**Product:** insertion thermal mass flowmeter for gas mains, with a local display

**Who needs it**
- Plant engineers who meter compressed air, nitrogen, argon and CO2, to bill departments and find leaks.
- Deposits make the reading drift, so the probe is cleaned twice a year. Shutting down a main for that stops production.

**What it must do**
- Measure at the pipe's axis in mains from DN80 to DN400, through a branch up to 25 mm tall.
- Read flows up to 80 normal m/s, within 3% of reading.
- Show flow and total on the spot, and let a fitter change settings there.
- Let one fitter take the probe out and close the opening with the main in service at working pressure, without letting gas out.
- Keep gas out of the electronics if a sensor cracks.

**Conditions**
- Gas at 16 bar, tested at 24 bar, from -40 to 200 °C.
- Outdoors, -20 to 60 °C, IP65.

**Must fit**
- Branch end: tube 25.4 x 1.65 mm, welded.
- Two plant cable glands, M20 x 1.5.
- 24 V DC, at most 8 W. Outputs: 4-20 mA, pulse and RS-485.

**Size and mass, in the working position**
- At most 650 mm from probe tip to top.
- Head at most 130 mm wide and 185 mm deep.
- At most 3 kg with everything above the weld.

**Making**
- 3,000 a year.
- We are an instrument maker with machining, welding and bench assembly. Castings and mouldings are bought in.
- Every meter is put together by hand; there will be no assembly machine.
- Wearing seals must be renewable on site with spanners.

# The design

**What the brief asks in numbers**

- Reach: DN400 has an outside radius of 203 mm. With a 25 mm branch the sensors must stand 228 mm below the weld end.
- Thrust: gas pushes a 15 mm probe out with 177 mm² x 2.4 MPa = 425 N on test, 283 N at 16 bar and 18 N per bar.
- Shut-off: I allow 8 N m to turn a valve that has stood for half a year.

**A probe that leaves through its own seal**

1. *Ball valve on the branch.* Without a shut-off the main must be emptied for each cleaning. A ball gives a straight bore and closes in a quarter turn. The 16 mm bore leaves 1 mm over the probe.

2. *Half-inch pipe threads.* Rp3/8 has a core of about 14.95 mm, so a 15 mm probe can't pass. Rp3/4 would pass it but needs a larger, heavier valve. Rp1/2 is the smallest that works.

3. *The guard is the tube's own end.* A wider cage round the sensors would not pass the seal. I mill a window 12.4 mm wide through the 15 x 1.5 mm tube, flatten its sides to 7 mm and close the tip with a disc. Ramps of 45 degrees lead the full tube back into the seal.

4. *Long free sensors, at a price.* With a fitting only 37 mm long, the window would have to end about 36 mm above the tip to stay sealed until the tip clears the ball. The elements reach up to 29 mm, so hardly any free sheath would remain and heat would leak into the carrier at low flow. I put the carrier 49 mm above the elements, and the window ends at 88 mm. In the short fitting gas would escape through it over about 52 mm of the withdrawal, until the ball can be shut. A fitting and probe 52 mm longer would only just cure this: the full tube would leave the 13.5 mm long ferrule as the tip clears the ball. So both are 70 mm longer, which makes the fitting 107 mm and the meter 640 mm, and a bleed screw lets out the gas shut in above the ball. The price is a head that stands 70 mm further over the weld.

**Sealing and holding a smooth tube**

5. *PTFE ferrule with a slit steel collet.* A steel ferrule that bites would fix the depth for good and score the tube. Here a PTFE ferrule seals in a 30 degree cone and a 316 collet holds. At 20 N m the M24 nut pushes with 20 / (0.2 x 0.024) = 4.2 kN. Its greased 15 degree cone turns this into about 4.2 / tan 20.7° = 11 kN on the tube, less what closes the collet. Friction of only 0.1 then holds 1.1 kN against 425 N, when cold and newly tightened. The push runs through the PTFE and falls as that settles; on test the grip needs 425 x tan 20.7° / 0.1 = 1.6 kN of it. What is left at 200 °C must be measured before release.

6. *Glass-filled PTFE for the wetted seal rings*, because of the hot gas. It still settles, so nut and gland are drawn up again after the first heating.

**A valve that can't throw its stem**

7. *Stem fitted from inside.* Its 15 mm collar lies behind a 12.2 mm hole, so it stays in even with the gland removed. A stem fitted from outside would rely on the gland. The floating ball is pressed onto its seat by the gas.

8. *Cast 316 body and cap.* The thinnest wall over the cap thread is 1.5 mm: 2.4 x 32 / (2 x 1.5) = 26 MPa on test, while the steel yields at about 140 MPa at 200 °C. The fitting's wall is 1.35 mm in the groove beside the ferrule. If the PTFE presses on it like a liquid, with 4.2 kN / 107 mm² = 39 MPa, it bears 39 x 19 / (2 x 1.35) = 274 MPa and yields. Unless a closer sum clears it, it must be thickened.

**Sensors, and gas kept out of the head**

9. *Two elements in 1.8 mm sheaths.* A Pt20 is held about 14 K above the gas and a Pt1000 reads the gas. The current needed gives the mass flow. I estimate up to 1.2 W of heating, still to be tested.

10. *Solid pins in resin.* Gas from a cracked sheath would creep along stranded wire. The leads end at five solid pins in the neck, set in a resin plug 14 mm long. At 24 bar the 12 mm plug bears 271 N, or 271 / (π x 12 x 14) = 0.5 MPa on its bond. A groove anchors it as well.

**A head for two kinds of visitor**

11. *Two chambers.* One chamber would bare the electronics whenever a cable is connected. A 4 mm partition keeps the terminals behind the rear cover, and display and keys behind the front one.

12. *Aluminium.* The drum, partition and front barrel hold more than 200 cm³. In stainless steel they would add at least 200 x 5.2 g = 1.0 kg and break the 3 kg limit.

13. *Seals.* The 2 mm cover rings lie in a gap of 1.65 mm, squeezed by 17%; the neck's ring by 25%. Each cover stops on a shoulder, so the fitter can't overdo it.

**Making 3,000 a year**

- Housing: gravity die casting in A356, as the top block is too thick for pressure casting. Covers: pressure die casting in A380. Both want draft, and stock where threads and seals are cut.
- Valve body and cap: investment casting, then turning and milling.
- Fitting, nut, gland and plugs: turned from hexagon bar, the fitting also drilled and tapped for its bleed screw. Neck, base, carrier, end disc and window ring: turned from round bar or tube.
- Probe tube: sawn, reamed, milled from both sides and polished.
- Ball and stem: turned and milled, the ball then ground and polished. Collet and PTFE seals: turned.
- Lever: laser cut and bent, inside radius one thickness. Grip: moulded onto it.
- Faceplate: laser cut and painted. Keys: moulded. Window gasket and slip washer: die cut.
- Bought: sensing elements, display, switches, glass, O-rings, cable gland, solder pins, printed warning band, board pillars and screws.

**Assembly**

1. Screw the neck home, drill it through the lock screw's hole and take it out.
2. Braze the sheaths into the carrier, cement in the elements, and weld carrier and end disc into the tube.
3. Bed the splices, weld on the neck and leak-test. Solder the pins, press in their dam and pot them.
4. Build the valve: seat, stem, ball, second seat, gasket, cap; then packing, gland and lever. Screw in base, fitting and bleed screw.
5. Screw the neck into the housing and set the lock screw. Fit cable gland, boards, keys and faceplate.
6. Fit window, covers and plugs. Slide the warning band up the probe and glue it to the neck.
7. Add ferrule, collet and nut, slide in the probe, tighten, pressure-test and calibrate.

**Check against the brief**

| Target | Verdict |
|---|---|
| DN80 to DN400 | Met: the sensors reach 255 mm below the weld end, 228 needed |
| 80 normal m/s, 3% | To be tested in calibration, with each of the four gases |
| Display and settings on the spot | Display and keys are drawn; the front cover comes off to reach the keys; firmware to be tested |
| Withdrawal in service, no gas lost | **Missed**, see below |
| Cracked sensor | Barrier to be tested |
| 16 bar, 24 on test | Valve wall met by calculation; fitting wall open; settled grip and tightness to be tested |
| Gas -40 to 200 °C | Seals and head to be tested; the silicone grip stands its 120 °C, and a warning band calls for gloves |
| -20 to 60 °C outdoors, IP65 | To be tested |
| Branch tube, M20 entries | Met: 25.4 mm outside, 22.1 inside; two M20 x 1.5 |
| 24 V, 8 W, three outputs | Power met: 24 x 0.25 = 6 W; the outputs have their terminals, the circuits are to be tested |
| 650 mm; 130 x 185 mm | Met: 640 mm; 113 x 165 mm |
| 3 kg | 2.64 kg as drawn, which leaves 360 g for the cable and a stay, both to be weighed; the retractor comes off after use |
| 3,000 a year, bench assembly | Bench work, with furnace brazing and laser cutting bought in; the hours per meter are to be timed |
| Seals renewed with spanners | Met: the ferrule with the probe out and the valve shut; packing and ball seats only with the main empty |

Weak spots I must settle:

- **Withdrawal.** The full tube stays in the ferrule until the tip stands about 18 mm above the ball. If it is drawn further with the ball open, the closed tip leaves a gap of 4.7 mm² in the fitting. At 16 bar that passes up to 0.2 x 4.7 x 17 = 16 normal litres of air a second. How tight the eased ferrule stays on a sliding tube is to be tested. The bleed screw also lets out some 0.3 normal litre; the buyer must say whether it may. There is no chain or stop, so the fitter must hold the head throughout, and as drawn the probe may come out only with the main empty. A clamp-on screw retractor must carry the 283 N and stop the probe once its tip is clear of the ball. Until it is on, a steel cable drawn tight from neck to valve must hold a loose probe down, its strength to be worked out for the jerk that any slack allows.
- **Hot mains.** In DN400 the neck stands only about 28 mm over the hot nut, so resin and board temperatures need a test. If the valve reaches 200 °C, the lever is at about 60 + 140 x 0.43 = 120 °C where the grip begins, which is too hot for PVC (0.43 is the share of the excess left after 38 mm of 18 x 3 mm steel strip that loses 10 W/m²K). It would also burn a bare hand. So the grip is silicone, and a yellow band on the neck, read from every side, calls for the gloves that the hot nut and tube demand anyway.
- **Side load.** In DN80, on a 25 mm branch, the head's centre stands 297 mm over the nut. The tube yields at 196 mm³ x 170 MPa = 33 N m, a push of 112 N. The root of the pipe base's thread, 470 mm below the head's centre, yields at the same push: 311 mm³ x 170 MPa = 53 N m. The head is no handhold, but someone will lean on it: a stay from neck to main, not in the model yet, must take that push, and hot steel yields at less. Vibration of the tube in the flow is also to be tested.

**A probe that can still shoot out**

Retractor and cable are not in the model that follows, and they hold up its release.

design.py (build123d, millimetres) builds the pieces and their assembly, and ends with product, the parts list, where each made piece names the folder of its shop programs. Its other words: bodies: what moves as one, the first standing still; joins: how the copies of a body hold; joints: a tree, each at 0 in the pose drawn; after: joints that move first; holds_by: the pair that keeps a setting, or hand, or load; stops: copies that meet at the end of a range; cables: drawn only; order: each copy with the way it comes from, and how far; show: about six seconds of the product at work; stands: false if it is held, hung or bolted down; mounted: what a wall, door or bench holds; comes_out: pulls right out; along: threaded on before the wire is fixed; in_place: wound, tied or threaded where it sits; yearly: how many are made in a year; spec: the ratings, loads, sizes and flows of such a product; turn: leaves its place by turning; harnesses: wires and cables with their ends, holds and runs, cut to length. Part 1 of 2:

FILE: design.py
"""Insertion thermal gas mass flowmeter: display head, probe, compression fitting and ball valve."""
from math import cos, radians, tan

from build123d import *


# Threads: major diameter, pitch
PIPE_M, PIPE_P = 20.955, 1.814  # ISO 7-1: taper R1/2 in parallel Rp1/2, made up with PTFE tape
PIPE_TAPER, GAUGE_L = 1 / 16, 8.2
ENTRY_M, FINE_P = 20, 1.5  # M20 x 1.5: cable entries (EN 60423) and neck
COVER_M, RING_M, CAP_M, NUT_M, FEED_M = 95, 84, 32, 24, 12  # all x 1.5
GLAND_M, GLAND_P, GLAND_ROOT, GLAND_RELIEF = 16, 1, 14.5, 2
UNDERCUT, RELIEF = 2.3, 3  # run-out groove behind a thread of pitch 1.5
STEM_M, EARTH_M, LOCK_M, POST_M = 10, 5, 4, 3

# Probe: heights over its tip
TUBE_D, TUBE_BORE, TUBE_L = 15, 12, 490
GUARD_L, END_T, WINDOW_W, WINDOW_R, LEG_W = 88, 1.5, 12.4, 2.2, 7
RAMP_Z = GUARD_L - (TUBE_D - LEG_W) / 2
CARRIER_D, CARRIER_Z0 = 12.4, 78
CARRIER_Z1, CUP_D, CUP_Z = 102, 9, 86
SOCKET_Z = CARRIER_Z1 - 0.2  # the carrier's chamfer lands on the end of the reamed bore
SHEATH_D, SHEATH_BORE, SHEATH_X, SHEATH_Z0 = 1.8, 1.2, 2.3, 12.5
SHEATH_HOLE, SHEATH_MOUTH, SHEATH_SOCKET, TUBE_SOCKET = 1.85, 2.5, 6.5, 12.5
RTD_HOLE, RTD_D, RTD_L, TIP_L, TIP_HEAD = 1.3, 1.1, 15, 1.5, 0.5
NECK_Z, NECK_L, NECK_D, NECK_STEP, NECK_WAIST, NECK_TAPER = 475, 56, 30.5, 39, 27.5, 19.5
WARNING_L, WARNING_T = 16, 1  # the band round the neck's waist
PILOT_D, PILOT_L, NECK_THREAD_L, NECK_SEAL_Z, NECK_GROOVE_D, NECK_GROOVE_W = 24, 12, 12, 9.2, 21, 2.8
LOCK_Z, LOCK_L = 3.5, 10
DOG_D, DOG_L, DOG_HOLE, DOG_X = 2.5, 2.2, 2.6, 10  # ISO 4028 dog point, and its hole in the neck
WELL_L, LEADS_D, DAM_T, ANCHOR_D, ANCHOR_Z, ANCHOR_W, ANCHOR_ROOF = 18, 8, 2, 13.5, 3, 2, 1.5
SEAL_PINS = [place.position for place in PolarLocations(2.5, 5)]
SEAL_PIN_D, SEAL_PIN_L, SEAL_PIN_TAIL = 1, 16, 3
WELL_Z = NECK_Z + NECK_L + PILOT_L + NECK_THREAD_L - WELL_L
CUP_FILL, SPLICE_D, SPLICE_L, LEAD_LEAN = 15, 4.3, 12, 15
SPLICES = [place.position for place in PolarLocations(1.3, 4, start_angle=135)]  # side by side, each in its own sleeve
RTD_TOP, SPLICE_Z, SEAL_PIN_Z = SHEATH_Z0 + TIP_L + RTD_L, CUP_Z + 11, WELL_Z - SEAL_PIN_TAIL

# Head: z from the probe's axis toward the window, y up
DRAFT, EDGE_BREAK = 1.5, 0.5
SLOPE = tan(radians(DRAFT))
DRUM_D, SEAM_Z = 101, 21
SPIGOT_Z, MOUTH_D, PARTITION = 35, 88.5, 4
GROOVE_D, GROOVE_W, SEAL_BORE, SEAL_L, CORD, LEAD_IN = 92.2, 3, 95.5, 5, 2, 0.6
BLOCK_W, BLOCK_TOP, BLOCK_Z = 81, 54.5, 18
ENTRY_X, ENTRY_Y, ENTRY_D = 49.5, 35, 34
ENTRY_TAP, ENTRY_DRILL, ENTRY_CORE, DUCT_D = 15, 17.5, 14, 26
PLUG_AF, PLUG_H, PLUG_L, PLUG_SEAL_D, PLUG_SEAL_T = 24, 5.5, 12, 26, 1.5
FOOT_D, FOOT_Y = 33, 54.5
HOOD_D, HOOD_Y, LEADS_Y, SOCKET_L, FOOT_TAP, FOOT_DRILL, FOOT_CORE = 29, 16, -25, 12.5, 27.5, 30, 34.5
PASS_D, PASS_L = PILOT_D + 2 * LEAD_IN, 5.8  # lets the neck's O-ring pass the lock screw's hole
POSTS = [(-35.5, 11), (35.5, 11), (-32, -19), (32, -19)]
POST_D, POST_FRONT, POST_REAR, POST_CORE, POST_TAP, POST_DRILL = 7.5, 16, 17, 2.5, 7.5, 9.5
HATCH_W, HATCH_H, HATCH_R = 13, 7, 2.5  # in the hood: the probe's plug, 11.8 x 4.5, passes it
FEED_X, FEED_Y, FEED_Z, FEED_L = -22, -2, 6, 22  # beside the link's sockets, so that its cores have room for their loops
EARTH_Y, EARTH_CORE, EARTH_TAP, EARTH_DRILL = 13, 4.2, 9, 11.5  # its face is masked from the paint
EARTH_WASHER_T, EARTH_LOCK_T = 1, 1.6
FRONT_L, REAR_L, BARREL_D, FRONT_D = 91, 32, 97, 92
LUG_Z, NOTCH_Z, NOTCH_W, NOTCH_R, NOTCHES = 29, 22, 12.5, 47.8, 12
RIBS, RIB_R, RIB_D, RIB_L = 6, 47.2, 3.2, 26
COVER_THREAD_Z, COVER_BORE_Z, ROOM_Z, ROOM_D, FLOOR = 15.5, 18, 21, 89, 3.5
SIGHT_D, FLARE_D, LIP = 68, 73, 6
GLASS_D, GLASS_T, GASKET_T, GASKET_SET, SLIP_T = 78, 8, 2, 1.6, 0.5
RING_T, RING_BORE, RING_THREAD_L, RING_SLOT_W, RING_SLOT_H = 3.5, 70, 7, 4, 1.5
RING_TAKE_UP = 0.6  # between the ring's skirt and the lip, for thin glass and a thin gasket
GLASS_Z = FRONT_L - LIP - GASKET_SET - GLASS_T
RING_Z = GLASS_Z - SLIP_T - RING_T
RING_L, RING_RUN_OUT = FRONT_L - LIP - RING_TAKE_UP - RING_Z, RING_Z + RING_THREAD_L + RELIEF
HEAD_Z = NECK_Z + NECK_L + FOOT_Y
ENTRIES = [Location((side * ENTRY_X, ENTRY_Y, 0), (0, side * 90, 0)) for side in (-1, 1)]
FOOT, REAR = Location((0, -FOOT_Y, 0), (90, 0, 0)), Rot(0, 180, 0)

# Electronics
BOARD_D, BOARD_T, BOARD_HOLE, LONG_STANDOFF, SHORT_STANDOFF = 83, 1.6, 3.2, 30, 8
BOARD_TOP, BAY_W, BAY_Y = 21, 18, 4
LINK_Y, SENSOR_Y, RIBBON_Y, CONTROL_Y = 8, -33, -3, -34  # connectors, on the middle line
POWER_Z = POST_FRONT + LONG_STANDOFF
CONTROL_Z = POWER_Z + BOARD_T + LONG_STANDOFF
PANEL_Z = CONTROL_Z + BOARD_T + SHORT_STANDOFF
PANEL_T, PANEL_HOLE, SCREEN_W, SCREEN_H, SCREEN_Y = 1.5, 3.4, 46, 33, 1
DISPLAY_PINS, PIN_PITCH, PIN_Y = 8, 2.54, 22
KEY_W, KEY_H, KEY_PITCH, KEY_Y, KEY_TRAVEL, SWITCH_H = 9, 3, 12, -24, 0.25, 7
KEY_SOCKET, KEY_PLAY = 0.8, 0.5
KEYS = [(k * KEY_PITCH, KEY_Y) for k in (-1, 0, 1)]

# Wiring: all of it rides with the probe, and none is fast to a cover
LOOP_L = 80  # free behind each plug, so that it goes in with its board held 45 off the standoffs
RTD_LEAD_L, LEADS_L = 68.5, 482  # 45 of slack let the dam stand clear of the neck for soldering, then coil in the tube
LINK_D, JACKET_Z0, JACKET_Z1, CLAMP_Z = 5, -PARTITION / 2 - 1, FEED_Z + FEED_L + 4, FEED_Z + FEED_L / 2  # the link in its gland
TIE = (POSTS[3][0] - 4.7, POSTS[3][1], POST_FRONT + 6)  # beside a standoff's cool foot

# Valve: from the ball's centre, z along the probe, x along the stem
VALVE_Z, VALVE_TURN = 284, 48
BODY_D, BODY_AF, BODY_TOP, SHOULDER_Z, BAND_D, BAND_Z, JOINT_Z = 35, 25, 30, 18, 37, -17, -26
CAP_AF, CAP_FLANGE, CAP_HEX_Z, CAP_END, CAP_END_D = 27, 2, -36, -38.5, 25.5
BORE, PORT_TAP, PORT_CORE, ENGAGED, THROAT_Z = 16, 15, 18.63, 11, -21.5  # Rp1/2, wrench-tight
BALL_D, BALL_L, SLOT_W, SLOT_X = 29.5, 24.4, 6.1, 11.3  # the slot lies outside the seats' band
SEAT_D, SEAT_FACE, SEAT_BACK, CHAMBER_Z = 24, 9.8, 13.5, 10.5
JOINT_SEAL_D, JOINT_SEAL_T, CAP_THREAD_L, BODY_THREAD_L = 35, 1, 10, 12
# The PTFE seals are drawn at their free size, under cap, gland and nut that are only hand-tight
NIP, CAP_DRAW = 0.04, 0.2  # drawn home onto the body, the cap squeezes its gasket by 24% and each seat by 0.14
BODY_END = JOINT_Z + CAP_DRAW
BOSS_D, BOSS_X, STOP_X, STOP_T = 20, 31, 25, 5.5
BOX_D, BOX_X, STEM_HOLE, PACKING_L = 15, 19, 12.2, 4
COLLAR_D, COLLAR_T, THRUST_T, THRUST_D, THRUST_X = 15, 1.5, 1, 15.5, 17.5
GLAND_X, COLLAR_X = BOX_X + PACKING_L, THRUST_X - THRUST_T - COLLAR_T
GLAND_L, GLAND_NOSE, GLAND_H, GLAND_AF = 10, 3.5, 5, 17
STEM_D, STEM_AF, STEM_END, TANG_W, TANG_X = 12, 6, 53, 6, 11.5
LEVER_X, LEVER_T, LEVER_W, LEVER_L, CRANK_Z, CRANK_H, CRANK_ANGLE = 39, 3, 18, 116, 17, 13, 45
TAB_Z, TAB_W = -14, 16
GRIP_Z, GRIP_WALL = 34, 1.5

# Fitting and pipe base: from the threaded end that is in the valve
PASSAGE, NOSE_D, NOSE_L = 15.2, 18, 1  # a plain nose, clear of seat and throat at the deepest make-up of ISO 7-1 (15)
FITTING_AF, HEX_Z0, HEX_Z1, FITTING_L = 27, 16.5, 93, 106  # long, so that the tip clears the ball before the window reaches the ferrule
BLEED_M, BLEED_Z, BLEED_L, BLEED_POINT, BLEED_OUT = 4, 55, 6, 1.75, 1  # ISO 4027 cone point, which shuts the edge of its bore
BLEED_TAP, BLEED_DRILL, BLEED_CORE, BLEED_BORE = 3.7, 4.5, 3.3, 1.5
BLEED = Location((0, -FITTING_AF / 2, BLEED_Z), (90, 0, 0))  # on a flat of the hexagon
FERRULE_D, FERRULE_L, FERRULE_NOSE, CONE_Z, CONE_ANGLE = 19, 11, 2.5, 92, 30
FOLLOWER_L, FOLLOWER_BORE, WAIST_D, WAIST_Z0, WAIST_Z1, SLIT = 12, 15.1, 16.9, 1.5, 8, 0.8
WEDGE_D, WEDGE_Z, WEDGE_ANGLE = 18.5, 9, 15  # the cone of follower and nut, at its wide end
NUT_AF, NUT_HEX, NUT_L, NUT_CROWN, NUT_ROOM, NUT_THREAD_L = 30, 14.5, 18.5, 27.5, 15, 12
BASE_D, BASE_NECK, BASE_L = 25.4, 16, 35.5
STUB_BORE, STUB_L = 22.1, 8  # weld end for tube of 1 x 0.065 inch
PIPE_THREAD_L = 14  # ISO 7-1 asks 13.2 of useful thread
FITTING_Z = BODY_TOP - ENGAGED
NUT_Z = FITTING_Z + CONE_Z + FERRULE_L + WEDGE_Z - NUT_ROOM
NUT_TOP = VALVE_Z + NUT_Z + NUT_L
# Drawn back by STROKE, the tip is clear of the ball while the full tube still fills the ferrule. The valve is shut,
# the bleed screw lets out the gas above the ball, and the probe lifts out. Until then gas pushes it with 18 N a bar
STROKE = VALVE_Z + SHOULDER_Z + 2
EASED = 180  # the nut, half a turn back from hand-tight, lets the probe slide
DEEPEST = NUT_TOP + FINE_P * EASED / 360 - NECK_Z

UP, DOWN = (Align.CENTER, Align.CENTER, Align.MIN), (Align.CENTER, Align.CENTER, Align.MAX)
CUT = Mode.SUBTRACT


def section(*points):
    """Half section through (diameter, z) points, to revolve about z."""
    with BuildSketch(Plane.XZ) as half:
        Polygon(*[(d / 2, z) for d, z in points], align=None)
    return half.sketch


def hexagon(af, z, rotation=0):
    with BuildSketch(Plane.XY.offset(z)) as flats:
        RegularPolygon(af / 2, 6, major_radius=False, rotation=rotation)
    return flats.sketch


def boss(d, length, mode=Mode.ADD):
    """A drafted boss that is d across at its end."""
    Cone(d / 2 + length * SLOPE, d / 2, length, align=UP, mode=mode)


def tapped_hole(d, depth, core, drilled):
    Cylinder(d / 2, depth, align=DOWN, mode=CUT)
    Cylinder(core / 2, drilled, align=DOWN, mode=CUT)


def make_ring(d, bore, length):
    with BuildPart() as ring:
        Cylinder(d / 2, length, align=UP)
        Hole(bore / 2)
    return ring.part


# Head

def housing_casting(stock):
    """The housing as cast, with stock on spigots, top, entries and neck."""
    wall, seam, end = PARTITION / 2, SEAM_Z + stock, SPIGOT_Z + stock
    with BuildPart() as casting:
        boss(DRUM_D, seam)
        boss(COVER_M + 2 * stock, end)
        with BuildSketch():
            with Locations((0, ENTRY_Y)):
                RectangleRounded(BLOCK_W, 2 * (BLOCK_TOP - ENTRY_Y) + 1, 3)
                if stock:
                    Rectangle(BLOCK_W - 4, 2 * (BLOCK_TOP - ENTRY_Y + stock) + 1)
        extrude(amount=BLOCK_Z, taper=DRAFT)
        mirror(about=Plane.XY)
        for place, d in (*[(entry, ENTRY_D) for entry in ENTRIES], (FOOT, FOOT_D)):
            with Locations(place * Pos(0, 0, -SOCKET_L)):
                boss(d, SOCKET_L + stock)

        # Electronics and terminal chambers on either side of the partition
        for side in (-1, 1):
            revolve(section((0, side * wall), (MOUTH_D - 2 * (SPIGOT_Z - wall) * SLOPE, side * wall),
                            (MOUTH_D + 2 * stock * SLOPE, side * end), (0, side * end)), Axis.Z, mode=CUT)
        fillet(casting.edges().filter_by(lambda e: abs(abs(e.center().Z) - wall) < 0.01 and e.is_closed), 1.5)

        # The cable duct opens to the rear, the hood over the neck to the front
        with Locations((0, ENTRY_Y)):
            Cylinder(DUCT_D / 2, BLOCK_W - 2, rotation=(0, 90, 0))
        with BuildSketch(Plane.XY.offset(-DUCT_D)):
            with Locations((0, ENTRY_Y - 6.5)):
                RectangleRounded(36, 19, 3)
        extrude(amount=DUCT_D - wall, taper=2, mode=CUT)
        revolve(Plane.XZ * section((0, HOOD_Y), (HOOD_D - 10, HOOD_Y + 1), (HOOD_D, HOOD_Y + 11), (HOOD_D, MOUTH_D / 2),
                                   (0, MOUTH_D / 2)), Axis.Y)
        with BuildSketch():
            with Locations((0, LEADS_Y)):
                RectangleRounded(HATCH_W, HATCH_H, HATCH_R)
        extrude(amount=HOOD_D / 2 + 1, taper=-2 * DRAFT, mode=CUT)
        for place, depth in (*[(entry, ENTRY_X) for entry in ENTRIES], (FOOT, FOOT_CORE)):
            with Locations(place * Pos(0, 0, -depth)):
                Cone(ENTRY_CORE / 2, ENTRY_CORE / 2 + DRUM_D * SLOPE, DRUM_D, align=UP, mode=CUT)

        # Posts for the boards, earth screw and feedthrough
        for plane, height in ((Plane.XY, POST_FRONT), (REAR, POST_REAR)):
            with BuildSketch(plane):
                for x, y in POSTS:
                    SlotCenterPoint((1.1 * x, 1.1 * y), (x, y), POST_D)
            extrude(amount=height, taper=DRAFT)
        with Locations(REAR * Pos(0, EARTH_Y)):
            boss(2 * EARTH_M + 1, POST_REAR)
        with Locations((FEED_X, FEED_Y)):
            boss(FEED_M + 7, FEED_Z)
        rounds = casting.edges().filter_by(GeomType.CIRCLE)
        fillet([e for e in rounds if abs(abs(e.center().Z) - wall) < 0.01 and e.is_closed], 1.5)
        fillet([e for e in rounds if abs(abs(e.center().Z) - BLOCK_Z) < 0.01 and e.radius > MOUTH_D / 2], 1.5)
    return casting.part


def make_housing():
    spigot = [(DRUM_D + 2, SEAM_Z), (GROOVE_D, SEAM_Z), (GROOVE_D, SEAM_Z + GROOVE_W), (COVER_M, SEAM_Z + GROOVE_W),
              (COVER_M, SPIGOT_Z - 1), (COVER_M - 2, SPIGOT_Z), (DRUM_D + 2, SPIGOT_Z)]
    with BuildPart() as housing:
        add(housing_casting(0))
        split(bisect_by=Plane.XZ.offset(-BLOCK_TOP))
        for place in (*ENTRIES, FOOT):
            chamfer(housing.faces().filter_by(Plane(place)).sort_by_distance(place.position)[0].outer_wire().edges(), EDGE_BREAK)
        with BuildSketch(Plane.YZ):
            with Locations((BLOCK_TOP, -BLOCK_Z), (BLOCK_TOP, BLOCK_Z)):
                RegularPolygon(EDGE_BREAK, 4)
        extrude(amount=BLOCK_W / 2, both=True, mode=CUT)
        for side in (-1, 1):
            revolve(section(*[(d, side * z) for d, z in spigot]), Axis.Z, mode=CUT)
        with Locations(*ENTRIES):
            tapped_hole(ENTRY_M, ENTRY_TAP, ENTRY_M - FINE_P, ENTRY_DRILL)
        with Locations(FOOT):
            tapped_hole(ENTRY_M, FOOT_TAP, ENTRY_M - FINE_P, FOOT_DRILL)
            Cylinder(PASS_D / 2, PASS_L, align=DOWN, mode=CUT)
            with Locations((0, 0, -PASS_L)):
                CounterSinkHole(PILOT_D / 2, PASS_D / 2, SOCKET_L - PASS_L, 90)
        with Locations(Location((0, LOCK_Z - FOOT_Y, 0), (0, 90, 0))):
            Cylinder(LOCK_M / 2, FOOT_D, align=UP, mode=CUT)
        with Locations(*[Pos(*at, POST_FRONT) for at in POSTS], *[REAR * Pos(*at, POST_REAR) for at in POSTS]):
            tapped_hole(POST_M, POST_TAP, POST_CORE, POST_DRILL)
        with Locations(REAR * Pos(0, EARTH_Y, POST_REAR)):
            tapped_hole(EARTH_M, EARTH_TAP, EARTH_CORE, EARTH_DRILL)
        with Locations((FEED_X, FEED_Y)):
            Hole(FEED_M / 2)
    return housing.part


def make_cover(length, end_d, room):
    """A screw cover with a castellated collar; room carries its inside on from the thread."""
    with BuildPart() as cover:
        revolve(section((0, NOTCH_Z), (BARREL_D, NOTCH_Z), (end_d, length), (0, length)), Axis.Z)
        fillet(cover.edges().sort_by(Axis.Z)[-1], 2)
        Cone(DRUM_D / 2, DRUM_D / 2 - LUG_Z * SLOPE, LUG_Z, align=UP)
        with BuildSketch(Plane.XY.offset(NOTCH_Z)):
            with PolarLocations(NOTCH_R, NOTCHES):
                Rectangle(5, NOTCH_W, align=(Align.MIN, Align.CENTER))
        extrude(amount=length - NOTCH_Z, taper=-1, mode=CUT)
        core = COVER_M - FINE_P
        revolve(section((0, 0), (SEAL_BORE + 0.8, 0), (SEAL_BORE, 0.7), (SEAL_BORE, SEAL_L), (COVER_M, SEAL_L + 0.25),
                        (COVER_M, COVER_THREAD_Z), (core, COVER_THREAD_Z), (core, COVER_BORE_Z),
                        (core - 2.5, COVER_BORE_Z), (ROOM_D, ROOM_Z), *room), Axis.Z, mode=CUT)
    return cover.part


def make_front_cover():
    lip, core, mouth = FRONT_L - LIP, RING_M - FINE_P, RING_Z - 2
    with BuildPart() as cover:
        add(make_cover(FRONT_L, FRONT_D, [
            (RING_M + 2, mouth - 1), (RING_M, mouth), (RING_M, RING_RUN_OUT), (core, RING_RUN_OUT), (core, lip),
            (SIGHT_D, lip), (SIGHT_D, lip + 1), (FLARE_D, FRONT_L), (0, FRONT_L)]))
        with Locations((0, 0, NOTCH_Z)), PolarLocations(RIB_R, RIBS, 180 / NOTCHES):  # a rib runs on from every second lug
            boss(RIB_D, RIB_L)
    return cover.part


def make_rear_cover():
    floor = REAR_L - FLOOR
    return make_cover(REAR_L, BARREL_D - 1, [(ROOM_D - 0.6, floor - 2), (ROOM_D - 5, floor), (0, floor)])


def make_window_gasket():
    return make_ring(GLASS_D, RING_BORE, GASKET_T)


def make_slip_washer():
    return make_ring(GLASS_D, RING_BORE, SLIP_T)  # the ring turns on it while glass and gasket stand still


def make_window_ring():
    """Set with thread lock a quarter turn past first touch, it squeezes the gasket by a fifth. Its skirt centres the glass."""
    skirt, room = RING_M - 2, GLASS_D + 1
    with BuildPart() as ring:
        revolve(section((RING_BORE, 0), (skirt, 0), (RING_M, 1), (RING_M, RING_THREAD_L - 1), (skirt, RING_THREAD_L),
                        (skirt, RING_L), (room, RING_L), (room, RING_T), (RING_BORE, RING_T)), Axis.Z)
        Box(2 * RING_M, RING_SLOT_W, RING_SLOT_H, align=UP, mode=CUT)  # for a flat key
    return ring.part


def make_entry_plug():
    corners, root = PLUG_AF / cos(radians(30)), ENTRY_M - UNDERCUT
    with BuildPart() as plug:
        revolve(section((0, -PLUG_L), (ENTRY_M - 2, -PLUG_L), (ENTRY_M, 1 - PLUG_L), (ENTRY_M, -RELIEF), (root, -RELIEF), (root, 0),
                        (corners - 1, 0), (corners, 0.3), (corners, PLUG_H - 1.1), (PLUG_AF - 0.2, PLUG_H),
                        (0, PLUG_H)), Axis.Z)
        extrude(hexagon(PLUG_AF, -PLUG_L), PLUG_L + PLUG_H, mode=Mode.INTERSECT)
    return plug.part


def make_board():
    with BuildPart() as board:
        Cylinder(BOARD_D / 2, BOARD_T, align=UP)
        with Locations(*POSTS):
            Hole(BOARD_HOLE / 2)
    return board.part


def make_control_board():
    with BuildPart() as board:
        add(make_board())
        with Locations((0, PIN_Y)), GridLocations(PIN_PITCH, 0, DISPLAY_PINS, 1):
            Hole(0.4)
    return board.part


def make_terminal_board():
    with BuildPart() as board:
        add(make_board())
        with BuildSketch():  # way for the field wires and to the earth screw
            with Locations((0, BOARD_TOP)):
                Rectangle(BOARD_D, BOARD_D, align=(Align.CENTER, Align.MIN))
            with Locations((0, BAY_Y)):
                RectangleRounded(BAY_W, BOARD_D, 3, align=(Align.CENTER, Align.MIN))
        extrude(amount=BOARD_T, mode=CUT)
    return board.part


def make_faceplate():
    with BuildPart() as plate:
        with BuildSketch():
            Circle(BOARD_D / 2)
            with Locations((0, SCREEN_Y)):
                RectangleRounded(SCREEN_W, SCREEN_H, 2.5, mode=CUT)
            with Locations(*KEYS):
                RectangleRounded(KEY_W + 0.5, KEY_W + 0.5, 1.5, mode=CUT)
            with Locations(*POSTS):
                Circle(PANEL_HOLE / 2, mode=CUT)
        extrude(amount=PANEL_T)
    return plate.part


def make_key():
    flange = SHORT_STANDOFF - SWITCH_H - KEY_PLAY
    with BuildPart() as key:
        with BuildSketch(Plane.XY.offset(-KEY_SOCKET)):  # the flange keeps it behind the faceplate
            RectangleRounded(KEY_W + 2, KEY_W + 2.4, 1.5)
        extrude(amount=KEY_SOCKET + flange, taper=1)
        Cone(2.1, 2, KEY_SOCKET, align=DOWN, mode=CUT)  # takes the switch's button
        with BuildSketch(Plane.XY.offset(flange)):
            RectangleRounded(KEY_W, KEY_W, 1.3)
        extrude(amount=KEY_H - flange, taper=1)
        fillet(key.edges().group_by(Axis.Z)[-1], 0.4)
    return key.part


# Probe

def anchor(z):
    """The groove that holds the potting: its sloping roof lets the air out as it fills, and gas from below wedges the resin into it."""
    return section((0, z), (ANCHOR_D, z), (ANCHOR_D, z + ANCHOR_W), *[(d, z + ANCHOR_W + ANCHOR_ROOF) for d in (TUBE_BORE, 0)])


def make_neck():
    """Screwed home on its shoulder at 40 N m, it is drilled through the lock screw's hole."""
    pilot, end, root = NECK_L + PILOT_L, NECK_L + PILOT_L + NECK_THREAD_L, ENTRY_M - UNDERCUT
    land = PILOT_D - 0.06
    with BuildPart() as neck:
        revolve(section((0, 0), (TUBE_D + 2, 0), (NECK_WAIST, NECK_TAPER), (NECK_WAIST, NECK_STEP - 1.5),
                        (NECK_D, NECK_STEP), (NECK_D, NECK_L), (land, NECK_L), (land, pilot - 0.5), (land - 1, pilot),
                        (root, pilot), (root, pilot + RELIEF), (ENTRY_M, pilot + RELIEF), (ENTRY_M, end - 1), (ENTRY_M - 2, end),
                        (0, end)), Axis.Z)
        with BuildSketch(Plane.XY.offset(NECK_L + NECK_SEAL_Z)):  # groove for the O-ring
            Circle(PILOT_D / 2)
            Circle(NECK_GROOVE_D / 2, mode=CUT)
        extrude(amount=NECK_GROOVE_W / 2, both=True, mode=CUT)
        with Locations(Location((DOG_X, 0, NECK_L + LOCK_Z), (0, 90, 0))):
            Cylinder(DOG_HOLE / 2, DOG_L, align=UP, mode=CUT)
        with Locations((0, 0, end)):  # a well for the potting, with a groove that anchors it
            CounterBoreHole(LEADS_D / 2, TUBE_BORE / 2, WELL_L)
        revolve(anchor(end - WELL_L + ANCHOR_Z), Axis.Z, mode=CUT)
        Cylinder(TUBE_BORE / 2, NECK_L, align=UP, mode=CUT)
        Cylinder(TUBE_D / 2 + 0.05, TUBE_L - NECK_Z, align=UP, mode=CUT)
    return neck.part


def make_probe_tube():
    """Its lower end is the sensors' guard: two legs and a ring of its own wall, so that nothing stands over the tube's diameter."""
    with BuildPart() as tube:
        Cylinder(TUBE_D / 2, TUBE_L, align=UP)
        chamfer(tube.edges().sort_by(Axis.Z)[0], 0.4)
        Hole(TUBE_BORE / 2)
        Cylinder(TUBE_SOCKET / 2, SOCKET_Z, align=UP, mode=CUT)  # reamed for the carrier
        with BuildSketch(Plane.YZ):  # the ramps lead the full tube back into the ferrule
            Polygon((LEG_W / 2, END_T), (TUBE_D, END_T), (TUBE_D, GUARD_L + TUBE_D / 2), (LEG_W / 2, RAMP_Z), align=None)
            mirror(about=Plane.YZ)
        extrude(amount=TUBE_D, both=True, mode=CUT)
        with BuildSketch(Plane.XZ):
            with Locations((0, END_T)):
                RectangleRounded(WINDOW_W, CARRIER_Z0 - END_T, WINDOW_R, align=(Align.CENTER, Align.MIN))
        extrude(amount=TUBE_D, both=True, mode=CUT)
    return tube.part


def make_guard_end():
    with BuildPart() as end:
        Cylinder(CARRIER_D / 2, END_T, align=UP)
        chamfer(end.edges().sort_by(Axis.Z)[-1], 0.2)
    return end.part


def make_carrier():
    with BuildPart() as carrier:
        with Locations((0, 0, CARRIER_Z0)):
            Cylinder(CARRIER_D / 2, CARRIER_Z1 - CARRIER_Z0, align=UP)
        chamfer(carrier.edges().sort_by(Axis.Z)[-1], 0.4)
        with Locations((0, 0, CUP_Z)):
            Cylinder(CUP_D / 2, CARRIER_Z1 - CUP_Z, align=UP, mode=CUT)
        with Locations(Location((0, 0, CARRIER_Z0), (180, 0, 0))), PolarLocations(SHEATH_X, 2):
            CounterSinkHole(SHEATH_HOLE / 2, SHEATH_MOUTH / 2, SHEATH_SOCKET, 90)  # a sheath stands on its floor
            Hole(RTD_HOLE / 2)
    return carrier.part


def make_sheath():
    return make_ring(SHEATH_D, SHEATH_BORE, CARRIER_Z0 + SHEATH_SOCKET - SHEATH_Z0)


def make_sheath_tip():
    with BuildPart() as tip:
        Cylinder(SHEATH_D / 2, TIP_HEAD, align=DOWN)
        Cylinder(RTD_D / 2, TIP_L, align=UP)
    return tip.part


def make_splice_potting():
    """Beds the sleeved splices in the carrier's cup: no pull reaches the elements' fine leads."""
    with BuildPart() as potting:
        Cylinder(CUP_D / 2, CUP_FILL, align=UP)
        with Locations((0, 0, CUP_FILL)):
            Cylinder(SPLICE_D / 2, SPLICE_L, align=DOWN, mode=CUT)
        with PolarLocations(SHEATH_X, 2):
            Cylinder(RTD_HOLE / 2, CUP_FILL, rotation=(0, -LEAD_LEAN, 0), mode=CUT)
    return potting.part


def make_dam():
    """Tight in the well and on its pins, it keeps these apart and holds the resin until it has set."""
    with BuildPart() as dam:
        Cylinder(TUBE_BORE / 2 + NIP, DAM_T, align=UP)
        chamfer(dam.edges().sort_by(Axis.Z)[0], 0.3)
        with Locations(*SEAL_PINS):
            Hole(SEAL_PIN_D / 2)
    return dam.part


def make_potting():
    """Keeps gas from the head if a sheath leaks: it bonds to the solid pins. It also covers the pigtail's joints and takes their pull."""
    with BuildPart() as potting:
        Cylinder(TUBE_BORE / 2, WELL_L - DAM_T - 2, align=UP)
        revolve(anchor(ANCHOR_Z - DAM_T), Axis.Z)
        with Locations(*SEAL_PINS):
            Hole(SEAL_PIN_D / 2)
    return potting.part


# Compression fitting and pipe base

def taper_d(z):
    """The major diameter of R1/2 at z from its end."""
    return PIPE_M + (z - GAUGE_L) * PIPE_TAPER


def taper_end(bore, length, way):
    """From the bore's lead-in over the nose and along the thread."""
    nose = [(bore, 0.4 - NOSE_L), (bore + 0.8, -NOSE_L), (NOSE_D, -NOSE_L), (NOSE_D, 0)]
    return [(d, way * z) for d, z in (*nose, (taper_d(1.2), 1.2), (taper_d(length), length))]


def wedge(z0, z1):
    return [(WEDGE_D, z0), (WEDGE_D - 2 * (z1 - z0) * tan(radians(WEDGE_ANGLE)), z1)]


def make_fitting():
    root, throat = NUT_M - UNDERCUT, CONE_Z - (FERRULE_D - PASSAGE) / 2 / tan(radians(CONE_ANGLE))
    with BuildPart() as fitting:
        revolve(section(*taper_end(PASSAGE, HEX_Z0, 1), (FITTING_AF - 0.4, HEX_Z0),
                        (FITTING_AF + 3, HEX_Z0 + 1), (FITTING_AF + 3, HEX_Z1 - 1), (FITTING_AF - 0.4, HEX_Z1),
                        (root, HEX_Z1), (root, HEX_Z1 + RELIEF), (NUT_M, HEX_Z1 + RELIEF), (NUT_M, FITTING_L - 1),
                        (NUT_M - 2, FITTING_L), (FERRULE_D + 0.8, FITTING_L), (FERRULE_D, FITTING_L - 0.7),
                        (FERRULE_D, CONE_Z), (PASSAGE, throat)), Axis.Z)
        extrude(hexagon(FITTING_AF, -NOSE_L), NOSE_L + FITTING_L, mode=Mode.INTERSECT)
        with Locations(BLEED):
            tapped_hole(BLEED_M, BLEED_TAP, BLEED_CORE, BLEED_DRILL)
            Cylinder(BLEED_BORE / 2, FITTING_AF / 2, align=DOWN, mode=CUT)
    return fitting.part


def make_ferrule():
    """Shut in by fitting, follower and tube, it turns the nut's push into a seal; the nut has 3 of take-up.
    It is renewed with the probe out and the valve shut."""
    nose, top = FERRULE_D - 2 * FERRULE_NOSE * tan(radians(CONE_ANGLE)), FERRULE_L + NIP
    with BuildPart() as ferrule:
        revolve(section((TUBE_D, 0.5 - FERRULE_NOSE), (TUBE_D + 0.6, -FERRULE_NOSE), (nose, -FERRULE_NOSE), (FERRULE_D, 0),
                        (FERRULE_D, top), (TUBE_D + 0.8, top), (TUBE_D, top - 0.7)), Axis.Z)
    return ferrule.part


def make_follower():
    """A slit collet. The nut's greased cone closes it on the dry tube, and gas that lifts ferrule and tube wedges it tighter."""
    foot = FERRULE_D - 0.1
    with BuildPart() as follower:
        revolve(section((FOLLOWER_BORE + 0.6, 0), (foot, 0), (foot, WAIST_Z0), (WAIST_D, WAIST_Z0), (WAIST_D, WAIST_Z1),
                        (WEDGE_D, WAIST_Z1), *wedge(WEDGE_Z, FOLLOWER_L), (FOLLOWER_BORE + 0.6, FOLLOWER_L),
                        (FOLLOWER_BORE, FOLLOWER_L - 0.3), (FOLLOWER_BORE, 0.3)), Axis.Z)
        with Locations((foot / 2, 0)):
            Box(foot, SLIT, FOLLOWER_L, align=UP, mode=CUT)
    return follower.part


def make_fitting_nut():
    corners, core = NUT_AF / cos(radians(30)), NUT_M - FINE_P
    with BuildPart() as nut:
        revolve(section((0, 0), (NUT_AF - 0.4, 0), (corners, 1.5), (corners, NUT_HEX - 1.5), (NUT_AF - 0.4, NUT_HEX),
                        (NUT_CROWN, NUT_HEX), (NUT_CROWN, NUT_L - 0.8), (NUT_CROWN - 1.6, NUT_L), (0, NUT_L)), Axis.Z)
        extrude(hexagon(NUT_AF, 0), NUT_L, mode=Mode.INTERSECT)
        revolve(section((0, 0), (NUT_M + 0.6, 0), (NUT_M, 0.3), (NUT_M, NUT_THREAD_L), (core, NUT_THREAD_L),
                        (core, NUT_ROOM), *wedge(NUT_ROOM, NUT_L), (0, NUT_L)), Axis.Z, mode=CUT)
    return nut.part


def make_pipe_base():
    with BuildPart() as base:  # its square end is butt-welded to a branch of the gas main
        revolve(section(*taper_end(BORE, BASE_NECK, -1), (BASE_D, -BASE_NECK - 2),
                        (BASE_D, -BASE_L), (STUB_BORE, -BASE_L), (STUB_BORE, STUB_L - BASE_L),
                        (BORE, STUB_L + 4 - BASE_L)), Axis.Z)
    return base.part


# Ball valve

def port(face):
    """The inside of a valve end: Rp1/2 port and seat pocket."""
    way = face / abs(face)
    steps = [(0, 0), (PIPE_M + 0.6, 0), (PIPE_M, 0.3), (PIPE_M, PORT_TAP), (PORT_CORE, PORT_TAP)]
    pocket = [(PORT_CORE, SEAT_BACK), (SEAT_D, SEAT_BACK), (SEAT_D, CHAMBER_Z + 0.4), (SEAT_D + 0.8, CHAMBER_Z), (0, CHAMBER_Z)]
    return section(*[(d, face - way * depth) for d, depth in steps], *[(d, way * z) for d, z in pocket])


def make_valve_body():
    chamber, thread_end, reach, face = CAP_M - FINE_P, JOINT_Z + BODY_THREAD_L, LEVER_T - TAB_Z, TAB_W / 2
    recess = JOINT_Z + JOINT_SEAL_T - NIP
    with BuildPart() as body:
        extrude(hexagon(BODY_AF, SHOULDER_Z, 30), BODY_TOP - SHOULDER_Z)
        revolve(section((0, 0), (BODY_AF + 3, 0), (BODY_AF + 3, BODY_TOP - 1), (BODY_AF - 0.4, BODY_TOP), (0, BODY_TOP)),
                Axis.Z, mode=Mode.INTERSECT)
        revolve(section((0, BODY_END), (BAND_D, BODY_END), (BAND_D, BAND_Z), (BODY_D, BAND_Z + 2), (BODY_D, SHOULDER_Z - 1),
                        (BODY_D - 2, SHOULDER_Z), (0, SHOULDER_Z)), Axis.Z)
        with Locations(Plane.YZ):
            Cylinder(BOSS_D / 2, BOSS_X, align=UP)
        with BuildSketch(Plane.YZ.offset(STOP_X)):
            Polygon((0, 0), (0, TAB_Z + 2), (face, TAB_Z + 2), (face, -reach), (face + 3.5, -reach), (face + 3.5, 0),
                    align=None)  # open stop
            Polygon((0, face), (0, face + 9), (-reach, face + 3), (-reach, face), align=None)  # shut stop
            with Locations((0, SHOULDER_Z / 2)):  # blank lug, drilled only on lockable valves
                SlotOverall(SHOULDER_Z, 7, rotation=90)
        extrude(amount=STOP_T)
        revolve(port(BODY_TOP), Axis.Z, mode=CUT)
        revolve(section((0, JOINT_Z), (JOINT_SEAL_D, JOINT_Z), (JOINT_SEAL_D, recess), (CAP_M, recess), (CAP_M, thread_end),
                        (chamber, thread_end), (chamber, CHAMBER_Z), (0, CHAMBER_Z)), Axis.Z, mode=CUT)
        with Locations(Plane.YZ.offset(BOSS_X)):
            tapped_hole(GLAND_M, BOSS_X - GLAND_X, BOX_D, BOSS_X - BOX_X)
            Cylinder(STEM_HOLE / 2, BOSS_X, align=DOWN, mode=CUT)
        with Locations(Plane.YZ):  # the shoulder that holds the stem in
            Cylinder(THRUST_D / 2, THRUST_X, align=UP, mode=CUT)
    return body.part


def make_valve_cap():
    flange, nose, thread_end = JOINT_Z - CAP_FLANGE, CAP_M - UNDERCUT, JOINT_Z + CAP_THREAD_L
    with BuildPart() as cap:
        extrude(hexagon(CAP_AF, CAP_END), flange - CAP_END)
        revolve(section((0, CAP_END), (CAP_END_D - 2, CAP_END), (CAP_END_D, CAP_END + 1), (CAP_END_D, CAP_HEX_Z),
                        (CAP_AF - 0.4, CAP_HEX_Z), (CAP_AF + 5, CAP_HEX_Z + 1.5), (CAP_AF + 5, 0), (0, 0)),
                Axis.Z, mode=Mode.INTERSECT)
        revolve(section((0, flange), (BAND_D - 2, flange), (BAND_D, flange + 1), (BAND_D, JOINT_Z), (nose, JOINT_Z),
                        (nose, JOINT_Z + RELIEF), (CAP_M, JOINT_Z + RELIEF), (CAP_M, thread_end - 1.15), (nose, thread_end),
                        (nose, -CHAMBER_Z), (0, -CHAMBER_Z)), Axis.Z)
        revolve(port(CAP_END), Axis.Z, mode=CUT)
        with Locations((0, 0, THROAT_Z)):
            add(make_ring(SEAT_D, BORE, -SEAT_BACK - THROAT_Z))
    return cap.part


def make_body_gasket():
    return make_ring(JOINT_SEAL_D, CAP_M, JOINT_SEAL_T)


def make_ball():
    with BuildPart() as ball:
        Sphere(BALL_D / 2)
        Box(2 * BALL_D, 2 * BALL_D, BALL_L, mode=Mode.INTERSECT)
        Hole(BORE / 2)
        with Locations((SLOT_X, 0, 0)):  # shut, the slot lies along the flow, so the ball floats onto its seat
            Box(BALL_D, BALL_D, SLOT_W, align=(Align.MIN, Align.CENTER, Align.CENTER), mode=CUT)
    return ball.part


def make_seat():
    with BuildPart() as seat:
        with Locations((0, 0, SEAT_FACE)):
            add(make_ring(SEAT_D, BORE, SEAT_BACK - SEAT_FACE + NIP))
        Sphere(BALL_D / 2, mode=CUT)
    return seat.part


def make_stem():
    """It goes in from the chamber, and the body's shoulder holds its collar against blow-out, with or without the gland."""
    collar = COLLAR_X + COLLAR_T
    with BuildPart() as stem:
        revolve(section((0, TANG_X), (COLLAR_D - 0.8, TANG_X), (COLLAR_D, TANG_X + 0.4), (COLLAR_D, collar), (STEM_D, collar),
                        (STEM_D, LEVER_X - 0.5), (STEM_D - 0.4, LEVER_X), (STEM_M, LEVER_X), (STEM_M, STEM_END - 1),
                        (STEM_M - 2, STEM_END), (0, STEM_END)), Axis.Z)
        for z, width, align in ((COLLAR_X, TANG_W, DOWN), (LEVER_X, STEM_AF, UP)):
            with Locations(*[(side * (width + BOX_D) / 2, 0, z) for side in (-1, 1)]):
                Box(BOX_D, BOX_D, STEM_END, align=align, mode=CUT)
    return stem.part


def make_thrust_washer():
    return make_ring(COLLAR_D, STEM_D + 0.1, THRUST_T)


def make_packing():
    with BuildPart() as packing:
        add(make_ring(BOX_D, STEM_D - NIP, PACKING_L + NIP))
        chamfer(packing.edges().group_by(Axis.Z)[0], 0.3)
    return packing.part


def make_gland():
    corners, relief, top = GLAND_AF / cos(radians(30)), GLAND_L - GLAND_RELIEF, GLAND_L + GLAND_H
    with BuildPart() as gland:
        revolve(section((0, 0), (BOX_D - 0.2, 0), (BOX_D - 0.2, GLAND_NOSE - 0.6), (GLAND_M, GLAND_NOSE), (GLAND_M, relief),
                        (GLAND_ROOT, relief), (GLAND_ROOT, GLAND_L), (GLAND_AF - 0.4, GLAND_L), (corners, GLAND_L + 0.9),
                        (corners, top - 0.9), (GLAND_AF - 0.4, top), (0, top)), Axis.Z)
        extrude(hexagon(GLAND_AF, 0), top, mode=Mode.INTERSECT)
        Hole(STEM_HOLE / 2)
    return gland.part


def lever_outline(heel, tip):
    half = LEVER_W / 2
    side = [(heel, TAB_W / 2), (TAB_Z + LEVER_T, TAB_W / 2), (TAB_Z / 2, half), (tip - half, half)]
    with BuildSketch() as outline:
        Polygon(*[(x, -y) for x, y in side], *side[::-1], align=None)
        fillet([v for v in outline.vertices() if abs(v.X - TAB_Z / 2) < 0.01], 6)
        with Locations((tip - half, 0)):
            Circle(half)
        with BuildSketch(mode=CUT):
            Circle(STEM_M / 2 + 0.1)
            Rectangle(STEM_AF + 0.2, LEVER_W, mode=Mode.INTERSECT)
    return outline.sketch


def make_lever():
    """Lies along x from the stem's axis, with the underside of its eye on z = 0."""
    half = LEVER_T / 2
    crank_end = CRANK_Z + CRANK_H / tan(radians(CRANK_ANGLE))
    with BuildPart() as lever:
        with BuildSketch(Plane.XZ):
            with BuildLine():
                FilletPolyline((TAB_Z - half, STOP_X - LEVER_X), (TAB_Z - half, half), (CRANK_Z, half),
                               (crank_end, CRANK_H + half), (LEVER_L, CRANK_H + half), radius=LEVER_T + half)
            trace(line_width=LEVER_T)
        extrude(amount=LEVER_W, both=True)
        extrude(lever_outline(2 * TAB_Z, LEVER_L), LEVER_X, both=True, mode=Mode.INTERSECT)
    return lever.part


def make_grip():
    width, length = LEVER_W + 2 * GRIP_WALL, LEVER_L + GRIP_WALL - GRIP_Z
    with BuildPart() as grip:
        with BuildSketch(Plane.XY.offset(CRANK_H + LEVER_T / 2)):
            with Locations((GRIP_Z, 0)):
                SlotOverall(2 * length, width)
        extrude(amount=LEVER_T / 2 + GRIP_WALL, both=True)
        fillet(grip.edges().filter_by(Axis.Z, reverse=True), 2)
        split(bisect_by=Plane.YZ.offset(GRIP_Z))
        add(make_lever(), mode=CUT)
    return grip.part


# Bought parts

def make_window():
    with BuildPart() as glass:
        Cylinder(GLASS_D / 2, GLASS_T, align=UP)
    return glass.part


def make_oring(bore, cord):
    with BuildPart() as ring:
        Torus((bore + cord) / 2, cord / 2)
    return ring.part


def make_screw(d, length, head_d, head_h):
    with BuildPart() as screw:
        Cylinder(head_d / 2, head_h, align=UP)
        fillet(screw.edges().sort_by(Axis.Z)[-1], 0.85 * head_h)
        Cylinder(d / 2, length, align=DOWN)
        extrude(hexagon(round(0.6 * d), head_h), -0.7 * head_h, mode=CUT)
    return screw.part


def make_lock_screw():
    with BuildPart() as screw:
        Cylinder(LOCK_M / 2, LOCK_L - DOG_L, align=DOWN)
        chamfer(screw.edges().filter_by(GeomType.CIRCLE), 0.45)
        Cylinder(DOG_D / 2, LOCK_L, align=DOWN)
        extrude(hexagon(2, 0), -2.5, mode=CUT)
    return screw.part


def make_bleed_screw():
    with BuildPart() as screw:
        revolve(section((0, -BLEED_L), (BLEED_M - 2 * BLEED_POINT, -BLEED_L), (BLEED_M, BLEED_POINT - BLEED_L),
                        (BLEED_M, 0), (0, 0)), Axis.Z)
        extrude(hexagon(2, 0), -2.5, mode=CUT)
    return screw.part


def make_stem_nut():
    with BuildPart() as nut:
        revolve(section((STEM_M, 0), (15.6, 0), (18.6, 1), (18.6, 7.4), (15.6, 8.4), (STEM_M, 8.4)), Axis.Z)
        extrude(hexagon(16, 0), 8.4, mode=Mode.INTERSECT)
    return nut.part


def make_spring_washer(d, bore, thickness):
    with BuildPart() as washer:
        add(make_ring(d, bore, thickness))
        with Locations(Location((d / 2, 0, thickness / 2), (30, 0, 0))):
            Box(d / 2, 0.5, 10, mode=CUT)
    return washer.part


def make_standoff(length):
    with BuildPart() as standoff:
        extrude(hexagon(5.5, 0), length)
        Cylinder(POST_M / 2, 6, align=DOWN)
        with Locations((0, 0, length)):
            Cylinder(POST_M / 2, 6, align=DOWN, mode=CUT)
    return standoff.part


def make_feedthrough():
    with BuildPart() as gland:
        revolve(section((0, -8), (FEED_M, -8), (FEED_M, 5.5), (16.7, 5.5), (16.7, 16), (12, FEED_L), (0, FEED_L)), Axis.Z)
        extrude(hexagon(15, 0), 3.5)
        Hole(LINK_D / 2)
    return gland.part


def make_display():
    """Lies flat on the board, soldered in by its own pins, which stand on a ledge above the screen."""
    foot = SCREEN_Y - SCREEN_H / 2 - 2
    with BuildPart() as display:
        with Locations((0, foot)):
            Box(SCREEN_W + 5, PIN_Y + 1.5 - foot, SHORT_STANDOFF - 0.5, align=(Align.CENTER, Align.MIN, Align.MIN))
        with Locations((0, PIN_Y)), GridLocations(PIN_PITCH, 0, DISPLAY_PINS, 1):
            Cylinder(0.25, 3, align=DOWN)
    return display.part


def make_switch():
    with BuildPart() as switch:
        Box(6, 6, 3.5, align=UP)
        with GridLocations(0, 4.5, 1, 2):
            Box(9, 0.7, 0.3, align=UP)
        with Locations((0, 0, 3.5)):
            Cylinder(1.85, 2.6, mode=CUT)
    return switch.part


def make_switch_button():
    with BuildPart() as button:
        with Locations((0, 0, SWITCH_H)):
            Cylinder(1.75, 4.3, align=DOWN)
    return button.part


def make_rtd():
    with BuildPart() as element:
        Cylinder(RTD_D / 2, RTD_L, align=UP)
    return element.part


def make_seal_pin():
    with BuildPart() as pin:
        Cylinder(SEAL_PIN_D / 2, SEAL_PIN_L, align=UP)
        chamfer(pin.edges().filter_by(GeomType.CIRCLE), 0.3)
    return pin.part

head = Location((0, 0, HEAD_Z), (90, 0, 0))
valve = Location((0, 0, VALVE_Z), (0, 0, VALVE_TURN))

if __name__ == "__main__":
    back = head * REAR
    earth = back * Pos(0, EARTH_Y, POST_REAR)
    front = head * Pos(0, 0, SEAM_Z)
    panel = head * Pos(0, 0, CONTROL_Z + BOARD_T)
    stem_axis = valve * Rot(0, 90, 180)
    sides = [head * entry for entry in ENTRIES]
    sensors = [Pos(side * SHEATH_X, 0, SHEATH_Z0) for side in (-1, 1)]
    plug, plug_seal, cover_seal = make_entry_plug(), make_ring(PLUG_SEAL_D, ENTRY_M + 0.2, PLUG_SEAL_T), make_oring(92, CORD)
    seat, sheath, tip, seal_pin = make_seat(), make_sheath(), make_sheath_tip(), make_seal_pin()
    key, switch, button, screw = make_key(), make_switch(), make_switch_button(), make_screw(POST_M, 6, 5.7, 1.65)
    long_standoff, short_standoff = make_standoff(LONG_STANDOFF), make_standoff(SHORT_STANDOFF)
    assembly = Compound(children=[
        valve * Pos(0, 0, CAP_END + ENGAGED) * make_pipe_base(),  # Pipe base-1
        valve * make_valve_body(),  # Valve body-1
        valve * make_valve_cap(),  # Valve cap-1
        valve * Pos(0, 0, JOINT_Z) * make_body_gasket(),  # Body gasket-1
        valve * make_ball(),  # Ball-1
        *[valve * Rot(turn, 0, 0) * seat for turn in (0, 180)],  # Ball seat
        stem_axis * make_stem(),  # Stem-1
        stem_axis * Pos(0, 0, THRUST_X - THRUST_T) * make_thrust_washer(),  # Thrust washer-1
        stem_axis * Pos(0, 0, BOX_X) * make_packing(),  # Packing-1
        stem_axis * Pos(0, 0, GLAND_X) * make_gland(),  # Gland nut-1
        stem_axis * Pos(0, 0, LEVER_X) * make_lever(),  # Lever-1
        stem_axis * Pos(0, 0, LEVER_X) * make_grip(),  # Grip-1
        stem_axis * Pos(0, 0, LEVER_X + LEVER_T) * make_spring_washer(16, 10.2, 2.5),  # Lock washer-1
        stem_axis * Pos(0, 0, LEVER_X + LEVER_T + 2.5) * Rot(0, 0, 30) * make_stem_nut(),  # Stem nut-1
        valve * Pos(0, 0, FITTING_Z) * make_fitting(),  # Fitting-1
        valve * Pos(0, 0, FITTING_Z) * BLEED * Pos(0, 0, BLEED_OUT) * make_bleed_screw(),  # Bleed screw-1
        valve * Pos(0, 0, FITTING_Z + CONE_Z) * make_ferrule(),  # Ferrule-1
        valve * Pos(0, 0, FITTING_Z + CONE_Z + FERRULE_L) * make_follower(),  # Follower-1
        valve * Pos(0, 0, NUT_Z) * make_fitting_nut(),  # Fitting nut-1
        Location() * make_probe_tube(),  # Probe tube-1
        Location() * make_carrier(),  # Carrier-1
        Location() * make_guard_end(),  # Guard end-1
        *[place * sheath for place in sensors],  # Sheath
        *[place * tip for place in sensors],  # Sheath tip
        sensors[0] * Pos(0, 0, TIP_L) * make_rtd(),  # Flow RTD-1
        sensors[1] * Pos(0, 0, TIP_L) * make_rtd(),  # Reference RTD-1
        Pos(0, 0, CUP_Z) * make_splice_potting(),  # Splice potting-1
        Pos(0, 0, WELL_Z) * make_dam(),  # Potting dam-1
        *[Pos(at.X, at.Y, SEAL_PIN_Z) * seal_pin for at in SEAL_PINS],  # Solder pin
        Pos(0, 0, WELL_Z + DAM_T) * make_potting(),  # Potting-1
        Pos(0, 0, NECK_Z) * make_neck(),  # Neck-1
        Pos(0, 0, NECK_Z + NECK_L + NECK_SEAL_Z) * make_oring(NECK_GROOVE_D, CORD),  # Neck seal-1
        Pos(0, 0, NECK_Z + NECK_TAPER + 1) * make_ring(NECK_WAIST + 2 * WARNING_T, NECK_WAIST, WARNING_L),  # Warning band-1
        head * make_housing(),  # Housing-1
        head * Location((DOG_X + LOCK_L, LOCK_Z - FOOT_Y, 0), (0, 90, 0)) * make_lock_screw(),  # Lock screw-1
        *[place * Pos(0, 0, PLUG_SEAL_T - NIP) * plug for place in sides],  # Entry plug
        *[place * plug_seal for place in sides],  # Entry seal
        *[place * Pos(0, 0, SEAM_Z + GROOVE_W / 2) * cover_seal for place in (head, back)],  # Cover seal
        front * make_front_cover(),  # Front cover-1
        front * Pos(0, 0, GLASS_Z) * make_window(),  # Window-1
        front * Pos(0, 0, FRONT_L - LIP - (GASKET_SET + GASKET_T) / 2) * make_window_gasket(),  # Window gasket-1
        front * Pos(0, 0, GLASS_Z - SLIP_T) * make_slip_washer(),  # Slip washer-1
        front * Pos(0, 0, RING_Z) * make_window_ring(),  # Window ring-1
        back * Pos(0, 0, SEAM_Z) * make_rear_cover(),  # Rear cover-1
        head * Pos(FEED_X, FEED_Y, FEED_Z) * make_feedthrough(),  # Feedthrough-1
        earth * make_ring(10, 5.3, EARTH_WASHER_T),  # Earth washer-1
        earth * Pos(0, 0, EARTH_WASHER_T) * make_spring_washer(8.8, 5.1, EARTH_LOCK_T),  # Earth lock washer-1
        earth * Pos(0, 0, EARTH_WASHER_T + EARTH_LOCK_T) * make_screw(EARTH_M, 10, 9.5, 2.75),  # Earth screw-1
        back * Pos(0, 0, POST_REAR) * make_terminal_board(),  # Terminal board-1
        *[back * Pos(*at, POST_REAR + BOARD_T) * screw for at in POSTS],  # Board screw
        *[head * Pos(*at, z) * long_standoff for z in (POST_FRONT, POWER_Z + BOARD_T) for at in POSTS],  # Long standoff
        head * Pos(0, 0, POWER_Z) * make_board(),  # Power board-1
        head * Pos(0, 0, CONTROL_Z) * make_control_board(),  # Control board-1
        *[panel * Pos(*at) * short_standoff for at in POSTS],  # Short standoff
        panel * make_display(),  # Display-1
        *[panel * Pos(*at) * switch for at in KEYS],  # Switch
        *[panel * Pos(*at) * button for at in KEYS],  # Switch button
        *[panel * Pos(*at, SWITCH_H) * key for at in KEYS],  # Key
        head * Pos(0, 0, PANEL_Z) * make_faceplate(),  # Faceplate-1
        *[head * Pos(*at, PANEL_Z + PANEL_T) * screw for at in POSTS],  # Panel screw
    ])


def made(folder, material, finish, *threads):
    return {"folder": folder, "material": material, "finish": finish, **({"threads": list(threads)} if threads else {})}


def thread(male, d, pitch, z0, z1):
    return {"male": male, "d": d, "pitch": pitch, "from": [0, 0, z0], "to": [0, 0, z1]}


def standoff(length):
    return {"bought": f"brass board pillar M3 x {length}, stud 6, hexagon 5.5", "material": "brass",
            "finish": "brass", "threads": [thread(True, POST_M, 0.5, 0, -6), thread(False, POST_M, 0.5, length, length - 6)]}


def copies(name, last, first=1):
    return [f"{name}-{k}" for k in range(first, last + 1)]


def put(names, way, travel):
    return {"put": [names] if isinstance(names, str) else names, "from": way, "travel": travel}


def in_head(x, y, z):
    return [x, -z, HEAD_Z + y]


def head_points(*points):
    return [in_head(*point) for point in points]


def numbered(places, z):
    return {str(k): [at.X, at.Y, z] for k, at in enumerate(places, 1)}
